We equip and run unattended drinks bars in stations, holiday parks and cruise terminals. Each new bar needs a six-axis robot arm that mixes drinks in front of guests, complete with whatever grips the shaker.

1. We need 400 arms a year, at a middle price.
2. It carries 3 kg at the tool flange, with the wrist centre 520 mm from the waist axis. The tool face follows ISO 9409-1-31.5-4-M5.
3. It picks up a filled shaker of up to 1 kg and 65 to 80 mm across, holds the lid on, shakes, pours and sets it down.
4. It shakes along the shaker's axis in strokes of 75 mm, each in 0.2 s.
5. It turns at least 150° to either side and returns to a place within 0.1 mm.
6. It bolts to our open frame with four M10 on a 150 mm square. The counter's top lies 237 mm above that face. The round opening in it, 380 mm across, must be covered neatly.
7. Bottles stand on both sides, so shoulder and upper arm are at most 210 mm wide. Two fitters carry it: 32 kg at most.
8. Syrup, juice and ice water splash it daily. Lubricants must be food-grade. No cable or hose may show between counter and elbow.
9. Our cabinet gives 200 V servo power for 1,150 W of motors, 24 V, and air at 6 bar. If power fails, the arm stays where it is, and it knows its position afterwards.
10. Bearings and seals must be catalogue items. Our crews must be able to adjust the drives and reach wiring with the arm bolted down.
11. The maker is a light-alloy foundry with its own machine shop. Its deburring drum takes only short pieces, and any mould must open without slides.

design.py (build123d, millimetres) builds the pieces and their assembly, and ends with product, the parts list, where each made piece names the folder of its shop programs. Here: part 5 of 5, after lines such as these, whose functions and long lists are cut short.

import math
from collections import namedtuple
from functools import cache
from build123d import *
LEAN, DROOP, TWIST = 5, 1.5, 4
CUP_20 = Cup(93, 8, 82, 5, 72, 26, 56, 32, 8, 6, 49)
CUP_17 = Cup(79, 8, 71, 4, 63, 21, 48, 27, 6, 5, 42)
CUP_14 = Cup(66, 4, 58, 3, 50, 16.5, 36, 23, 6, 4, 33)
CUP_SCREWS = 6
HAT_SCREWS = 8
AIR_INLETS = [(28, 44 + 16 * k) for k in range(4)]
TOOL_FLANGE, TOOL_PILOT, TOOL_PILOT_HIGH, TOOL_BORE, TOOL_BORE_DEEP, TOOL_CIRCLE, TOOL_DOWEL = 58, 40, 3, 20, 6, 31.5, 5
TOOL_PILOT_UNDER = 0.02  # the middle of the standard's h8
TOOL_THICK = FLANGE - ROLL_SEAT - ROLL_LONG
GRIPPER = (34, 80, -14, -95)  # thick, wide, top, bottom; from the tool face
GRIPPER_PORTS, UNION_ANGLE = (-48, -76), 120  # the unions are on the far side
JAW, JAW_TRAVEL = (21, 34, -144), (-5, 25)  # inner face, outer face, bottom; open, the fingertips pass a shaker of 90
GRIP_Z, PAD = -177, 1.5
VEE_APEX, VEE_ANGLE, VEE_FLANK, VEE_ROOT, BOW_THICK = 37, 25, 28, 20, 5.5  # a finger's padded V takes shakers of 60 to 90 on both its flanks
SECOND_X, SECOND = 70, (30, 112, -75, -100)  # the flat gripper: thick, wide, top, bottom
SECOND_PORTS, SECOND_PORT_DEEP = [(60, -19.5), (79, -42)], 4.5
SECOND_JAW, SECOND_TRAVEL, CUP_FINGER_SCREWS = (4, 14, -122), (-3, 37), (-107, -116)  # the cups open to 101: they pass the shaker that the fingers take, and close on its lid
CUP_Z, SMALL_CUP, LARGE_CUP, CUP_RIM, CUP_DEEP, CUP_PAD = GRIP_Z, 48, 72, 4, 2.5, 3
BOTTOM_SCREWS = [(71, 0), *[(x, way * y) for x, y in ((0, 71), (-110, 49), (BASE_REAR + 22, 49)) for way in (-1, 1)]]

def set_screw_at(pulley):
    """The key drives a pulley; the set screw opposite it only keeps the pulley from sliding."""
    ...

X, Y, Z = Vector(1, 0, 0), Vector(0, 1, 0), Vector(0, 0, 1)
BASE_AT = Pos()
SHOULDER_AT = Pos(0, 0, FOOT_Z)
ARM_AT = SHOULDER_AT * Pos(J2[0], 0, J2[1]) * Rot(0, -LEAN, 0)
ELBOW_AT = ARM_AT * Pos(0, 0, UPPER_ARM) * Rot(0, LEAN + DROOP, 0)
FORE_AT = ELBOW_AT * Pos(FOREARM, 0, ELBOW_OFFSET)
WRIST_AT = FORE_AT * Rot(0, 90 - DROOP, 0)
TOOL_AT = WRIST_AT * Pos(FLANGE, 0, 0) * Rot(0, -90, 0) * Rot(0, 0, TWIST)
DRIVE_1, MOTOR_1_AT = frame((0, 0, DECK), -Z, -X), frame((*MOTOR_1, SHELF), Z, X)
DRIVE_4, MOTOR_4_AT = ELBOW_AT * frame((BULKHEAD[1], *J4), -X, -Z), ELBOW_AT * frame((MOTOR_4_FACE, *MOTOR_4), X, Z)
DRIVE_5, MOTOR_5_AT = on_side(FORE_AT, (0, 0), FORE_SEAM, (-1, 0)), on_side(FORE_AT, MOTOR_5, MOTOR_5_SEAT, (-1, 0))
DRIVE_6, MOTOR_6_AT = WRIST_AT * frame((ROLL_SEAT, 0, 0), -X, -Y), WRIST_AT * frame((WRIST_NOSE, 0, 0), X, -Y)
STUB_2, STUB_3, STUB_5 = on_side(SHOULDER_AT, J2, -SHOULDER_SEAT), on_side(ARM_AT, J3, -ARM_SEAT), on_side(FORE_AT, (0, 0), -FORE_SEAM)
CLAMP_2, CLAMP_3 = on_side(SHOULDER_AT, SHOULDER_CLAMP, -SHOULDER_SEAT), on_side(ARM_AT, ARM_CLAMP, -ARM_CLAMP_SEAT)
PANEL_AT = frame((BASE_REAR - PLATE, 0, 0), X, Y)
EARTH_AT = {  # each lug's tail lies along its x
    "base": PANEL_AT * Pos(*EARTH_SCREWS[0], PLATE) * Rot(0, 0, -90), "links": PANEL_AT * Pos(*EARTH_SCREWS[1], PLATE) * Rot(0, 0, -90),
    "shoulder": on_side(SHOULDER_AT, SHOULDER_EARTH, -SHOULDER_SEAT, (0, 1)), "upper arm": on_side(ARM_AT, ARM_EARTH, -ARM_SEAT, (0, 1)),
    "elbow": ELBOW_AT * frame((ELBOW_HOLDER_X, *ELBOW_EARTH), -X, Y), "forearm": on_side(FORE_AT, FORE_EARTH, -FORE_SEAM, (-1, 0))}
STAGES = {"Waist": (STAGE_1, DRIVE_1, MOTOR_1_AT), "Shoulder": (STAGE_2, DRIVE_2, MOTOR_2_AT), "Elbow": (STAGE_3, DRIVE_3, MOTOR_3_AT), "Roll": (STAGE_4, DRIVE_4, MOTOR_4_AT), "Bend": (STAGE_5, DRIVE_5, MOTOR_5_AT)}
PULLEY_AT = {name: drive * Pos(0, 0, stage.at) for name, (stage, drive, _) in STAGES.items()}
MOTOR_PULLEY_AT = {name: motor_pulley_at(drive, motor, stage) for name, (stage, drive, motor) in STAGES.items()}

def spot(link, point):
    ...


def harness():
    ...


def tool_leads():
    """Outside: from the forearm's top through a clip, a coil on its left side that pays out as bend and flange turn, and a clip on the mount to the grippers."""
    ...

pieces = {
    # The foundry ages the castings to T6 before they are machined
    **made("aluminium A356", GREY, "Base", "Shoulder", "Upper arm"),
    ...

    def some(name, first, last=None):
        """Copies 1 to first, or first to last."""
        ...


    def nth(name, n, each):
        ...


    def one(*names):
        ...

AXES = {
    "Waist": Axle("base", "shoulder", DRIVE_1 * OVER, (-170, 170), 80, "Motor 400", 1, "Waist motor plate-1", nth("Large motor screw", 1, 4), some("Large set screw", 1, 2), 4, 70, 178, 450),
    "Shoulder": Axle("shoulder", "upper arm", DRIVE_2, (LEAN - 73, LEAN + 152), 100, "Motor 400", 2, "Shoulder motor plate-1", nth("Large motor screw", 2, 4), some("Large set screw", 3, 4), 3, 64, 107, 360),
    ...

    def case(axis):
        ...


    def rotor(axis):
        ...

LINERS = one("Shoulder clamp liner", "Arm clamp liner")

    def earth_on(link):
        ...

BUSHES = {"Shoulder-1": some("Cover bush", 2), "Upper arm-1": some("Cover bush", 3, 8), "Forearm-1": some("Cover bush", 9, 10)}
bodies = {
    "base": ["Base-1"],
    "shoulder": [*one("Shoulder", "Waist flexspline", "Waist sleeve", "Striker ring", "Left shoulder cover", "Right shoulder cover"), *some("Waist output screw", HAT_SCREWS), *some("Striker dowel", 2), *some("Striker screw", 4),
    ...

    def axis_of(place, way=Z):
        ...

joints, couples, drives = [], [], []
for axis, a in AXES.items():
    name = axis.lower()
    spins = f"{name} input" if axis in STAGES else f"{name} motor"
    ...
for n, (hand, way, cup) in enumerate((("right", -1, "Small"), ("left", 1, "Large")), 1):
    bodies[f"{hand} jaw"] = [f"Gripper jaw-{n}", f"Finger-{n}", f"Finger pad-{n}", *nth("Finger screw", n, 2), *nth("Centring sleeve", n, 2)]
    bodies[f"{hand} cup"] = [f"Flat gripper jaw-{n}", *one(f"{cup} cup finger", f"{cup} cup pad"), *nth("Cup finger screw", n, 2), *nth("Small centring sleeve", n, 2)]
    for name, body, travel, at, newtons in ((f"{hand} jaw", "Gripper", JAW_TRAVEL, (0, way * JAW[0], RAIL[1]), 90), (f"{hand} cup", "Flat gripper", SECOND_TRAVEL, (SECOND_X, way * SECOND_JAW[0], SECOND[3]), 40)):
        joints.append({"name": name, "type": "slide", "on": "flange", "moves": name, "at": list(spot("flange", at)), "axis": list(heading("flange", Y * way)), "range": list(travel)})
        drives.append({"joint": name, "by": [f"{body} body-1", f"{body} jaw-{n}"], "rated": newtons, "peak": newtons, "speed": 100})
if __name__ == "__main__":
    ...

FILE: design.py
    # The screws that bear on PC-ABS, those of the covers and the elbow's cap, go in dry, at 0.3 N m.
    joins = [
        *[[f"{name} bearing inner ring-{n}", f"Input shaft-{n}", "press"] for name in ("Input", "Pilot") for n in (1, 2)],
        *[[f"Fork bearing inner ring-{n}", f"Stub axle-{n}", "press"] for n in (1, 2)], ["Wrist bearing inner ring-1", "Wrist stub-1", "press"],
        ["Stop pin-1", "Base-1", "press"], ["Stop bush-1", "Stop pin-1", "press"], ["Waist seal-1", "Base-1", "press"], *[[pin, "Shoulder-1", "press"] for pin in some("Striker dowel", 2)],
        ["Tool dowel-1", "Tool flange-1", "press"], ["Guide pin-1", "Gripper mount-1", "press"], *[[pin, "Wrist housing-1", "press"] for pin in [*some("Adapter dowel", 2), *some("Bend dowel", 2), "Wrist sleeve-1"]],
        ["Input seal-1", "Shoulder input cap-1", "press"], ["Input seal-2", "Elbow input cap-1", "press"], *[[bush, link, "press"] for link, bushes in BUSHES.items() for bush in bushes],
        ["Large harness bush-1", "Base harness holder-1", "press"], ["Small harness bush-1", "Elbow harness holder-1", "press"], ["Forearm harness bush-1", "Forearm-1", "press"],
        *[[liner, f"Harness clamp-{n}", "glue"] for n, liner in enumerate(LINERS, 1)], *[[plug, link, "press"] for plug, link in zip(some("Zero plug", 3), one("Shoulder", "Upper arm", "Forearm"))],
        *[[tape, link, "glue"] for link, tapes in (("Shoulder-1", some("Shoulder gasket", 2)), ("Upper arm-1", some("Arm gasket", 2)), ("Elbow-1", one("Cap gasket")),
                                                   ("Forearm-1", one("Left forearm gasket", "Right forearm gasket"))) for tape in tapes],
        *[[post, "Bottom plate-1", "press"] for post in some("Standoff", 4)], ["Backup cell-1", "Cell holder-1", "snap"], *[[s, "Gripper body-1", "clamp"] for s in some("Jaw switch", 2)],
        *[[f"Finger pad-{n}", f"Finger-{n}", "glue"] for n in (1, 2)], *[[f"{cup} cup pad-1", f"{cup} cup finger-1", "glue"] for cup in ("Small", "Large")],
    ]

    # ------------------------------------------------------------ order of assembly

    def put(copies, place=None, way=Z, travel=40):
        copies = [copies] if isinstance(copies, str) else copies
        return {"put": copies, "from": axis_of(place, way), "travel": travel} if place else {"put": copies}

    def group(name, *steps):
        return {"group": name, "steps": list(steps)}

    def unit(axis):
        return one(f"{axis} circular spline", f"{axis} flexspline", f"{axis} wave generator")

    def pulley_steps(axis, on_motor):
        stage, place = STAGES[axis][0], (MOTOR_PULLEY_AT if on_motor else PULLEY_AT)[axis]
        return [put(f"{axis}{' motor' * on_motor} pulley-1", place, travel=30), put(AXES[axis].set_screws[on_motor], place * set_screw_at(stage[on_motor]), travel=25)]

    def motor_steps(axis, way=Z, travel=130):
        """The motor gets its plate and pulley on the bench, goes in at the near end of its slots, takes the belt and is drawn taut."""
        a, place = AXES[axis], STAGES[axis][2]
        return [group(f"{axis} motor", put([*case(axis), rotor(axis)]), put(a.plate, place), put(a.screws, place, -Z, 20), *pulley_steps(axis, True)),
                put(f"@{axis} motor", place, way, travel), {"put": [f"{axis} belt-1"], "in_place": "wound"}, put(some(f"{axis} tension screw", a.tension), place, way, 20)]

    def fork_steps(axis, n, stub_at, unit_of):
        drive = STAGES[axis][1]
        bearing, pilot = (put([f"{name} bearing {part} ring-{n}" for part in ("outer", "inner")], drive, -Z, 20) for name in ("Input", "Pilot"))
        outer_clip, inner_clip = nth("Circlip", n, 2)
        return [put(one(f"{axis} circular spline", f"{axis} flexspline"), drive), put(some(f"{axis} output screw", unit_of.out_count), drive, -Z, 110), put(f"{axis} O-ring-1", drive),
                group(f"{axis} input", put(f"{axis} input cap-1"), bearing, put(f"Bore circlip-{n}", drive, -Z, 20), put(f"Input seal-{n}", drive, -Z, 20), put(f"Input shaft-{n}", drive, -Z), put(outer_clip, drive),
                      put(nth("Key", n, 2), drive, X, 6), put(f"{axis} wave generator-1", drive, -Z, 20), put(inner_clip, drive, -Z, 20), pilot, *pulley_steps(axis, False)),
                put(f"@{axis} input", drive), put(some(f"{axis} reducer screw", CUP_SCREWS), drive),
                group(f"{axis} stub", put(f"Stub axle-{n}"), put([f"Fork bearing {part} ring-{n}" for part in ("inner", "outer")], stub_at, -Z)),
                put(f"Fork wave washer-{n}", stub_at), put(f"@{axis} stub", stub_at), put(nth("Stub screw", n, 4), stub_at), *motor_steps(axis)]

    def cover_steps(link, cover, gasket, screws, way):
        return [put(gasket, link, way), put(f"{cover}-1", link, way), put(screws, link, way)]

    def earth_steps(link):
        return [put(copy, EARTH_AT[link]) for copy in earth_on(link)]

    def finger_steps(finger, sleeve, screw, n):
        way = Y * (2 * n - 3)
        return [put(nth(sleeve, n, 2), TOOL_AT, way), put(finger, TOOL_AT, way), put(nth(screw, n, 2), TOOL_AT, way)]

    order = [
        put("Base-1"), put(some("Deck plug", 4), BASE_AT, travel=60), put("Stop pin-1", BASE_AT, travel=50), put("Stop bush-1", BASE_AT), put("Waist seal-1", BASE_AT),
        group("shoulder", put("Shoulder-1"), put("Waist sleeve-1", DRIVE_1, travel=90), put(unit("Waist"), DRIVE_1, travel=90), put(some("Waist output screw", HAT_SCREWS), DRIVE_1),
              *pulley_steps("Waist", False), put(some("Striker dowel", 2), DRIVE_1), put("Striker ring-1", DRIVE_1, travel=90), put(some("Striker screw", 4), DRIVE_1),
              put("Cover bush-1", BASE_AT, Y), put("Cover bush-2", BASE_AT, -Y)),
        put("@shoulder", BASE_AT, travel=90), put(some("Waist reducer screw", HAT_SCREWS), DRIVE_1, travel=20), *motor_steps("Waist", travel=170),
        group("base holder", put("Base harness holder-1"), put("Large harness bush-1", BASE_AT)), put("@base holder", BASE_AT, -Z, 120), put(nth("Harness holder screw", 1, 2), BASE_AT, -Z),
        group("upper arm", put("Upper arm-1"), put([*nth("Arm plug", 1, 3), *some("Cover bush", 3, 5)], ARM_AT, Y), put([*nth("Arm plug", 2, 3), *some("Cover bush", 6, 8)], ARM_AT, -Y)),
        put("@upper arm", ARM_AT, travel=120), *fork_steps("Shoulder", 1, STUB_2, CUP_20),
        put("Elbow-1", ARM_AT, travel=130), *fork_steps("Elbow", 2, STUB_3, CUP_17),
        *[step for n, at in ((1, CLAMP_2), (2, CLAMP_3)) for step in (put(LINERS[n - 1], at), put(f"Harness clamp-{n}", at), put(nth("Clamp screw", n, 2), at))],
        *earth_steps("shoulder"), *earth_steps("upper arm"),
        group("bottom", put("Bottom plate-1"), put(some("Standoff", 4), BASE_AT, -Z), put("Encoder board-1", BASE_AT), put(some("Board screw", 4), BASE_AT)),
        put("@bottom", BASE_AT, -Z), put(some("Bottom screw", len(BOTTOM_SCREWS)), BASE_AT, -Z),
        group("connectors", put("Connector plate-1"), put(one("Power socket", "Signal socket"), BASE_AT, -X), put(some("Socket screw", 8), BASE_AT, -X), put(some("Air inlet", 4), BASE_AT, -X),
              put(some("Air inlet nut", 4), BASE_AT, X), *earth_steps("base"), *earth_steps("links"), put("Cell holder-1", BASE_AT, X), put(some("Holder screw", 2), BASE_AT, X), put("Backup cell-1", BASE_AT, X)),
        put("@connectors", BASE_AT, -X), put(some("Connector plate screw", 4), BASE_AT, -X), put("Base lid-1", BASE_AT), put(some("Lid screw", 4), BASE_AT),
        put("Zero plug-1", STUB_2), *cover_steps(SHOULDER_AT, "Left shoulder cover", "Shoulder gasket-1", nth("Shoulder cover screw", 1, 5), Y),
        *cover_steps(SHOULDER_AT, "Right shoulder cover", "Shoulder gasket-2", nth("Shoulder cover screw", 2, 5), -Y),
        put("Counter collar-1", BASE_AT, travel=500),
        group("forearm", put("Forearm-1"), put(BUSHES["Forearm-1"], STUB_5), put("Forearm harness bush-1", DRIVE_4), put("Forearm sleeve-1", DRIVE_4, travel=70), put(unit("Roll"), DRIVE_4, travel=70),
              put(some("Roll output screw", HAT_SCREWS), DRIVE_4), *pulley_steps("Roll", False)),
        put("@forearm", DRIVE_4, -Z, 70), put(some("Roll reducer screw", HAT_SCREWS), DRIVE_4, travel=20), *motor_steps("Roll", -Z, 110), put("Port plug-1", ELBOW_AT), *earth_steps("elbow"),
        group("elbow holder", put("Elbow harness holder-1"), put("Small harness bush-1", DRIVE_4)), put("@elbow holder", DRIVE_4), put(nth("Harness holder screw", 2, 2), DRIVE_4),
        group("wrist", put("Wrist housing-1"), put(some("Bend dowel", 2), DRIVE_5), put(some("Adapter dowel", 2), WRIST_AT, X)), put("@wrist", FORE_AT, X, 100),
        put(unit("Bend"), DRIVE_5), put(some("Bend reducer screw", CUP_SCREWS), DRIVE_5), put(some("Bend output screw", CUP_14.out_count), DRIVE_5, -Z, 80), *pulley_steps("Bend", False),
        *motor_steps("Bend", travel=90),
        # Motor 6 goes in with its flying leads laid in the channel; they are drawn out of the wrist's side, and sleeve and stub slide over them
        group("flange motor", put([*case("Flange"), rotor("Flange")]), put("Pilot O-ring-1", MOTOR_6_AT), put("Motor adapter-1", MOTOR_6_AT), put(AXES["Flange"].screws, MOTOR_6_AT, -Z, 20),
              put("Flange wave generator-1", MOTOR_6_AT), put("Wave generator set screw-1", MOTOR_6_AT, -X, 20)),
        put("@flange motor", MOTOR_6_AT, travel=80),
        group("flange reducer", put(one("Flange circular spline", "Flange flexspline")), put("Flange O-ring-1", DRIVE_6)), put("@flange reducer", MOTOR_6_AT), put(some("Flange reducer screw", CUP_SCREWS), MOTOR_6_AT),
        group("tool flange", put("Tool flange-1"), put("Tool dowel-1", TOOL_AT, -Z), put("Spigot O-ring-1", DRIVE_6)), put("@tool flange", MOTOR_6_AT), put(some("Tool flange screw", CUP_SCREWS), MOTOR_6_AT),
        group("wrist stub", put("Wrist stub-1"), put(one("Wrist bearing inner ring", "Wrist bearing outer ring"), STUB_5, -Z)),
        put("Wrist sleeve-1", STUB_5), put("Wrist wave washer-1", STUB_5), put("@wrist stub", STUB_5), put(some("Wrist stub screw", 4), STUB_5),
        put("Plug block-1", STUB_5), put("Plug block screw-1", STUB_5), *earth_steps("forearm"),
        group("outlets", put("Outlet plate-1"), put(some("Plain air outlet", 2), FORE_AT), put(some("Air outlet", 2), FORE_AT), put("User socket-1", FORE_AT), put("Lead clip-1", FORE_AT), put("Lead clip screw-1", FORE_AT)),
        put("@outlets", FORE_AT), put(some("Outlet plate screw", 4), FORE_AT), put("Zero plug-2", STUB_3), put("Zero plug-3", STUB_5),
        *cover_steps(ARM_AT, "Left arm cover", "Arm gasket-1", nth("Arm cover screw", 1, 4), Y), *cover_steps(ARM_AT, "Right arm cover", "Arm gasket-2", nth("Arm cover screw", 2, 4), -Y),
        *cover_steps(ELBOW_AT, "Elbow cap", "Cap gasket-1", some("Elbow cap screw", 2), -X),
        *cover_steps(FORE_AT, "Left forearm cover", "Left forearm gasket-1", some("Forearm cover screw", 3), Y),
        *cover_steps(FORE_AT, "Right forearm cover", "Right forearm gasket-1", some("Forearm cover screw", 4, 5), -Y),
        group("mount", put("Gripper mount-1"), put("Guide pin-1", TOOL_AT, Y), put("Lead clip-2", TOOL_AT, Y), put("Lead clip screw-2", TOOL_AT, Y)),
        put("@mount", TOOL_AT, -Z), put(some("Mount screw", 4), TOOL_AT, -Z),
        *[group(name, put(finger), put(pad, TOOL_AT, Y * way, 15)) for name, finger, pad, way in (
            ("right finger", "Finger-1", "Finger pad-1", 1), ("left finger", "Finger-2", "Finger pad-2", -1), ("small cup", "Small cup finger-1", "Small cup pad-1", 1), ("large cup", "Large cup finger-1", "Large cup pad-1", -1))],
        group("gripper", put(["Gripper body-1", *some("Gripper jaw", 2)]), *finger_steps("@right finger", "Centring sleeve", "Finger screw", 1), *finger_steps("@left finger", "Centring sleeve", "Finger screw", 2),
              put("Jaw switch-1", TOOL_AT, -Y), put("Jaw switch-2", TOOL_AT, Y), put(some("Elbow union", 2), TOOL_AT, Y)),
        put(nth("Large centring sleeve", 1, 2), TOOL_AT, X), put("@gripper", TOOL_AT, X, 50), put(some("Gripper washer", 2), TOOL_AT, -X), put(some("Gripper bolt", 2), TOOL_AT, -X),
        group("flat gripper", put(["Flat gripper body-1", *some("Flat gripper jaw", 2)]), put(nth("Small centring sleeve", 3, 2), TOOL_AT), put("Gripper bracket-1", TOOL_AT), put(some("Flat gripper screw", 2), TOOL_AT),
              *finger_steps("@small cup", "Small centring sleeve", "Cup finger screw", 1), *finger_steps("@large cup", "Small centring sleeve", "Cup finger screw", 2)),
        put(nth("Large centring sleeve", 2, 2), TOOL_AT, X), put("@flat gripper", TOOL_AT, X), put(some("Bracket bolt", 2), TOOL_AT, X), put(some("Speed controller", 2), TOOL_AT),
    ]

    SHAKER = 70
    OPEN = (JAW_TRAVEL[1], SECOND_TRAVEL[1])
    SHUT = ((SHAKER / 2 + PAD) / math.cos(math.radians(VEE_ANGLE)) - VEE_APEX, SHAKER / 2 - SECOND_JAW[1] + CUP_PAD - CUP_DEEP)

    def pose(waist, shoulder, elbow, roll, bend, flange, grip, seconds):
        arm = {"waist": waist, "shoulder": shoulder, "elbow": elbow, "roll": roll, "bend": bend, "flange": flange + TWIST}
        return {"move": {**arm, **{f"{hand} {name}": round(at, 1) for hand in ("right", "left") for name, at in zip(("jaw", "cup"), grip)}}, "seconds": seconds}

    air_ports = [*[(0, GRIPPER[1] / 2 - 3, z) for z in GRIPPER_PORTS], *[(x, y, SECOND[2] - 3) for x, y in SECOND_PORTS]]
    product = {
        "name": "Six-axis bartending arm",
        "yearly": 400,
        "pieces": pieces,
        "bodies": bodies,
        "joins": joins,
        "joints": joints,
        "couples": couples,
        "drives": drives,
        "tools": [{"on": "Gripper body-1", "at": list(spot("flange", (0, 0, GRIP_Z))), "payload_kg": 1}],  # between the fingers; with the grippers' 2 kg, the 3 kg that the flange bears
        # Supply: all from the controller's cabinet, whose two-channel stop circuit cuts the servo stages and lets the brakes close.
        #   Servo stages 1 to 6, 200 V three-phase, peak 7.8, 7.8, 4.8, 2.7, 1.8 and 1.8 A: power socket, one orange lead to each motor (U, V, W and earth, 0.75 mm2); that of motor 6 parts at the plug block.
        #   Brakes, 24 V DC, 0.3 A each, from the cabinet's brake outputs: power socket, two more cores of the same leads.
        #   Encoders, 5 V DC, 0.5 A in all, and their serial pairs: signal socket, encoder board with its fuse, one green lead to each motor.
        #   Encoder backup, 3.6 V, under 1 mA: the cell, its red lead, a resistor and a diode against charging on the encoder board, the green leads; each encoder watches its voltage, and warns.
        #   User wires, 24 V DC, 1 A: signal socket, the black nine-core lead, the socket on the forearm, a grey two-core lead to each jaw switch (inputs of the cabinet).
        #   Earth, 1.5 mm2, yellow: power socket to its own screw on the connector plate; from a second screw a lead each to shoulder, upper arm, elbow and forearm; the wrist by the earth core of motor 6.
        #   Air, 6 bar, from two latching 5/2 valves behind a check valve in the cabinet, so that a stop drops nothing: four inlets, four 4 mm tubes, the outlets on the forearm, two tubes to each gripper.
        "cables": [{"d": d, "finish": finish, "through": [[link, list(point), list(way)] for link, point, way in points]} for d, finish, points in harness() + tool_leads()],
        "order": order,
        "tolerances": {"Tool flange": {"features": [  # the pilot 40 h8 and the bore 20 H7 of ISO 9409-1
            {"at": [(TOOL_PILOT - TOOL_PILOT_UNDER) / 2, 0, TOOL_THICK - TOOL_PILOT_HIGH / 2], "size": "js8"}, {"at": [TOOL_BORE / 2, 0, TOOL_THICK - TOOL_BORE_DEEP / 2], "size": "H7"}]}},
        "show": [
            pose(30, 25, 15, 0, -130, 0, OPEN, 1), pose(30, 38, -2, 0, -126, 0, OPEN, 0.5), pose(30, 38, -2, 0, -126, 0, SHUT, 0.35),
            pose(0, 5, -10, 0, 5, 0, SHUT, 0.9), *3 * [pose(0, 18, -25, 5, 3, 0, SHUT, 0.2), pose(0, 5, -10, -5, 8, 0, SHUT, 0.2)],
            pose(-145, 20, 0, 30, -110, 0, SHUT, 1.2), pose(-145, 25, -5, 0, -110, 115, SHUT, 0.7), pose(-120, 38, -2, 0, -126, 0, SHUT, 0.7), pose(-120, 38, -2, 0, -126, 0, OPEN, 0.35)],
        "stands": False,
        "mounted": ["Base-1", "Counter collar-1"],  # the base is bolted to the bar's frame, which is open under the board; the collar lies in the counter, and lifts up the arm to free the shoulder's covers
        "spec": {
            "grams": 27000,
            "volts": 200, "watts": 1150,
            "flows": [{"of": "air", "bar": 6, "in": list((PANEL_AT * Pos(*inlet, -10)).position), "out": list(spot("flange", port)), "bore": 2.5} for inlet, port in zip(AIR_INLETS, air_ports)],
            "mates": [["Tool flange-1", "PCD 31.5"], ["Base-1", "holes 150"]],
        },
    }
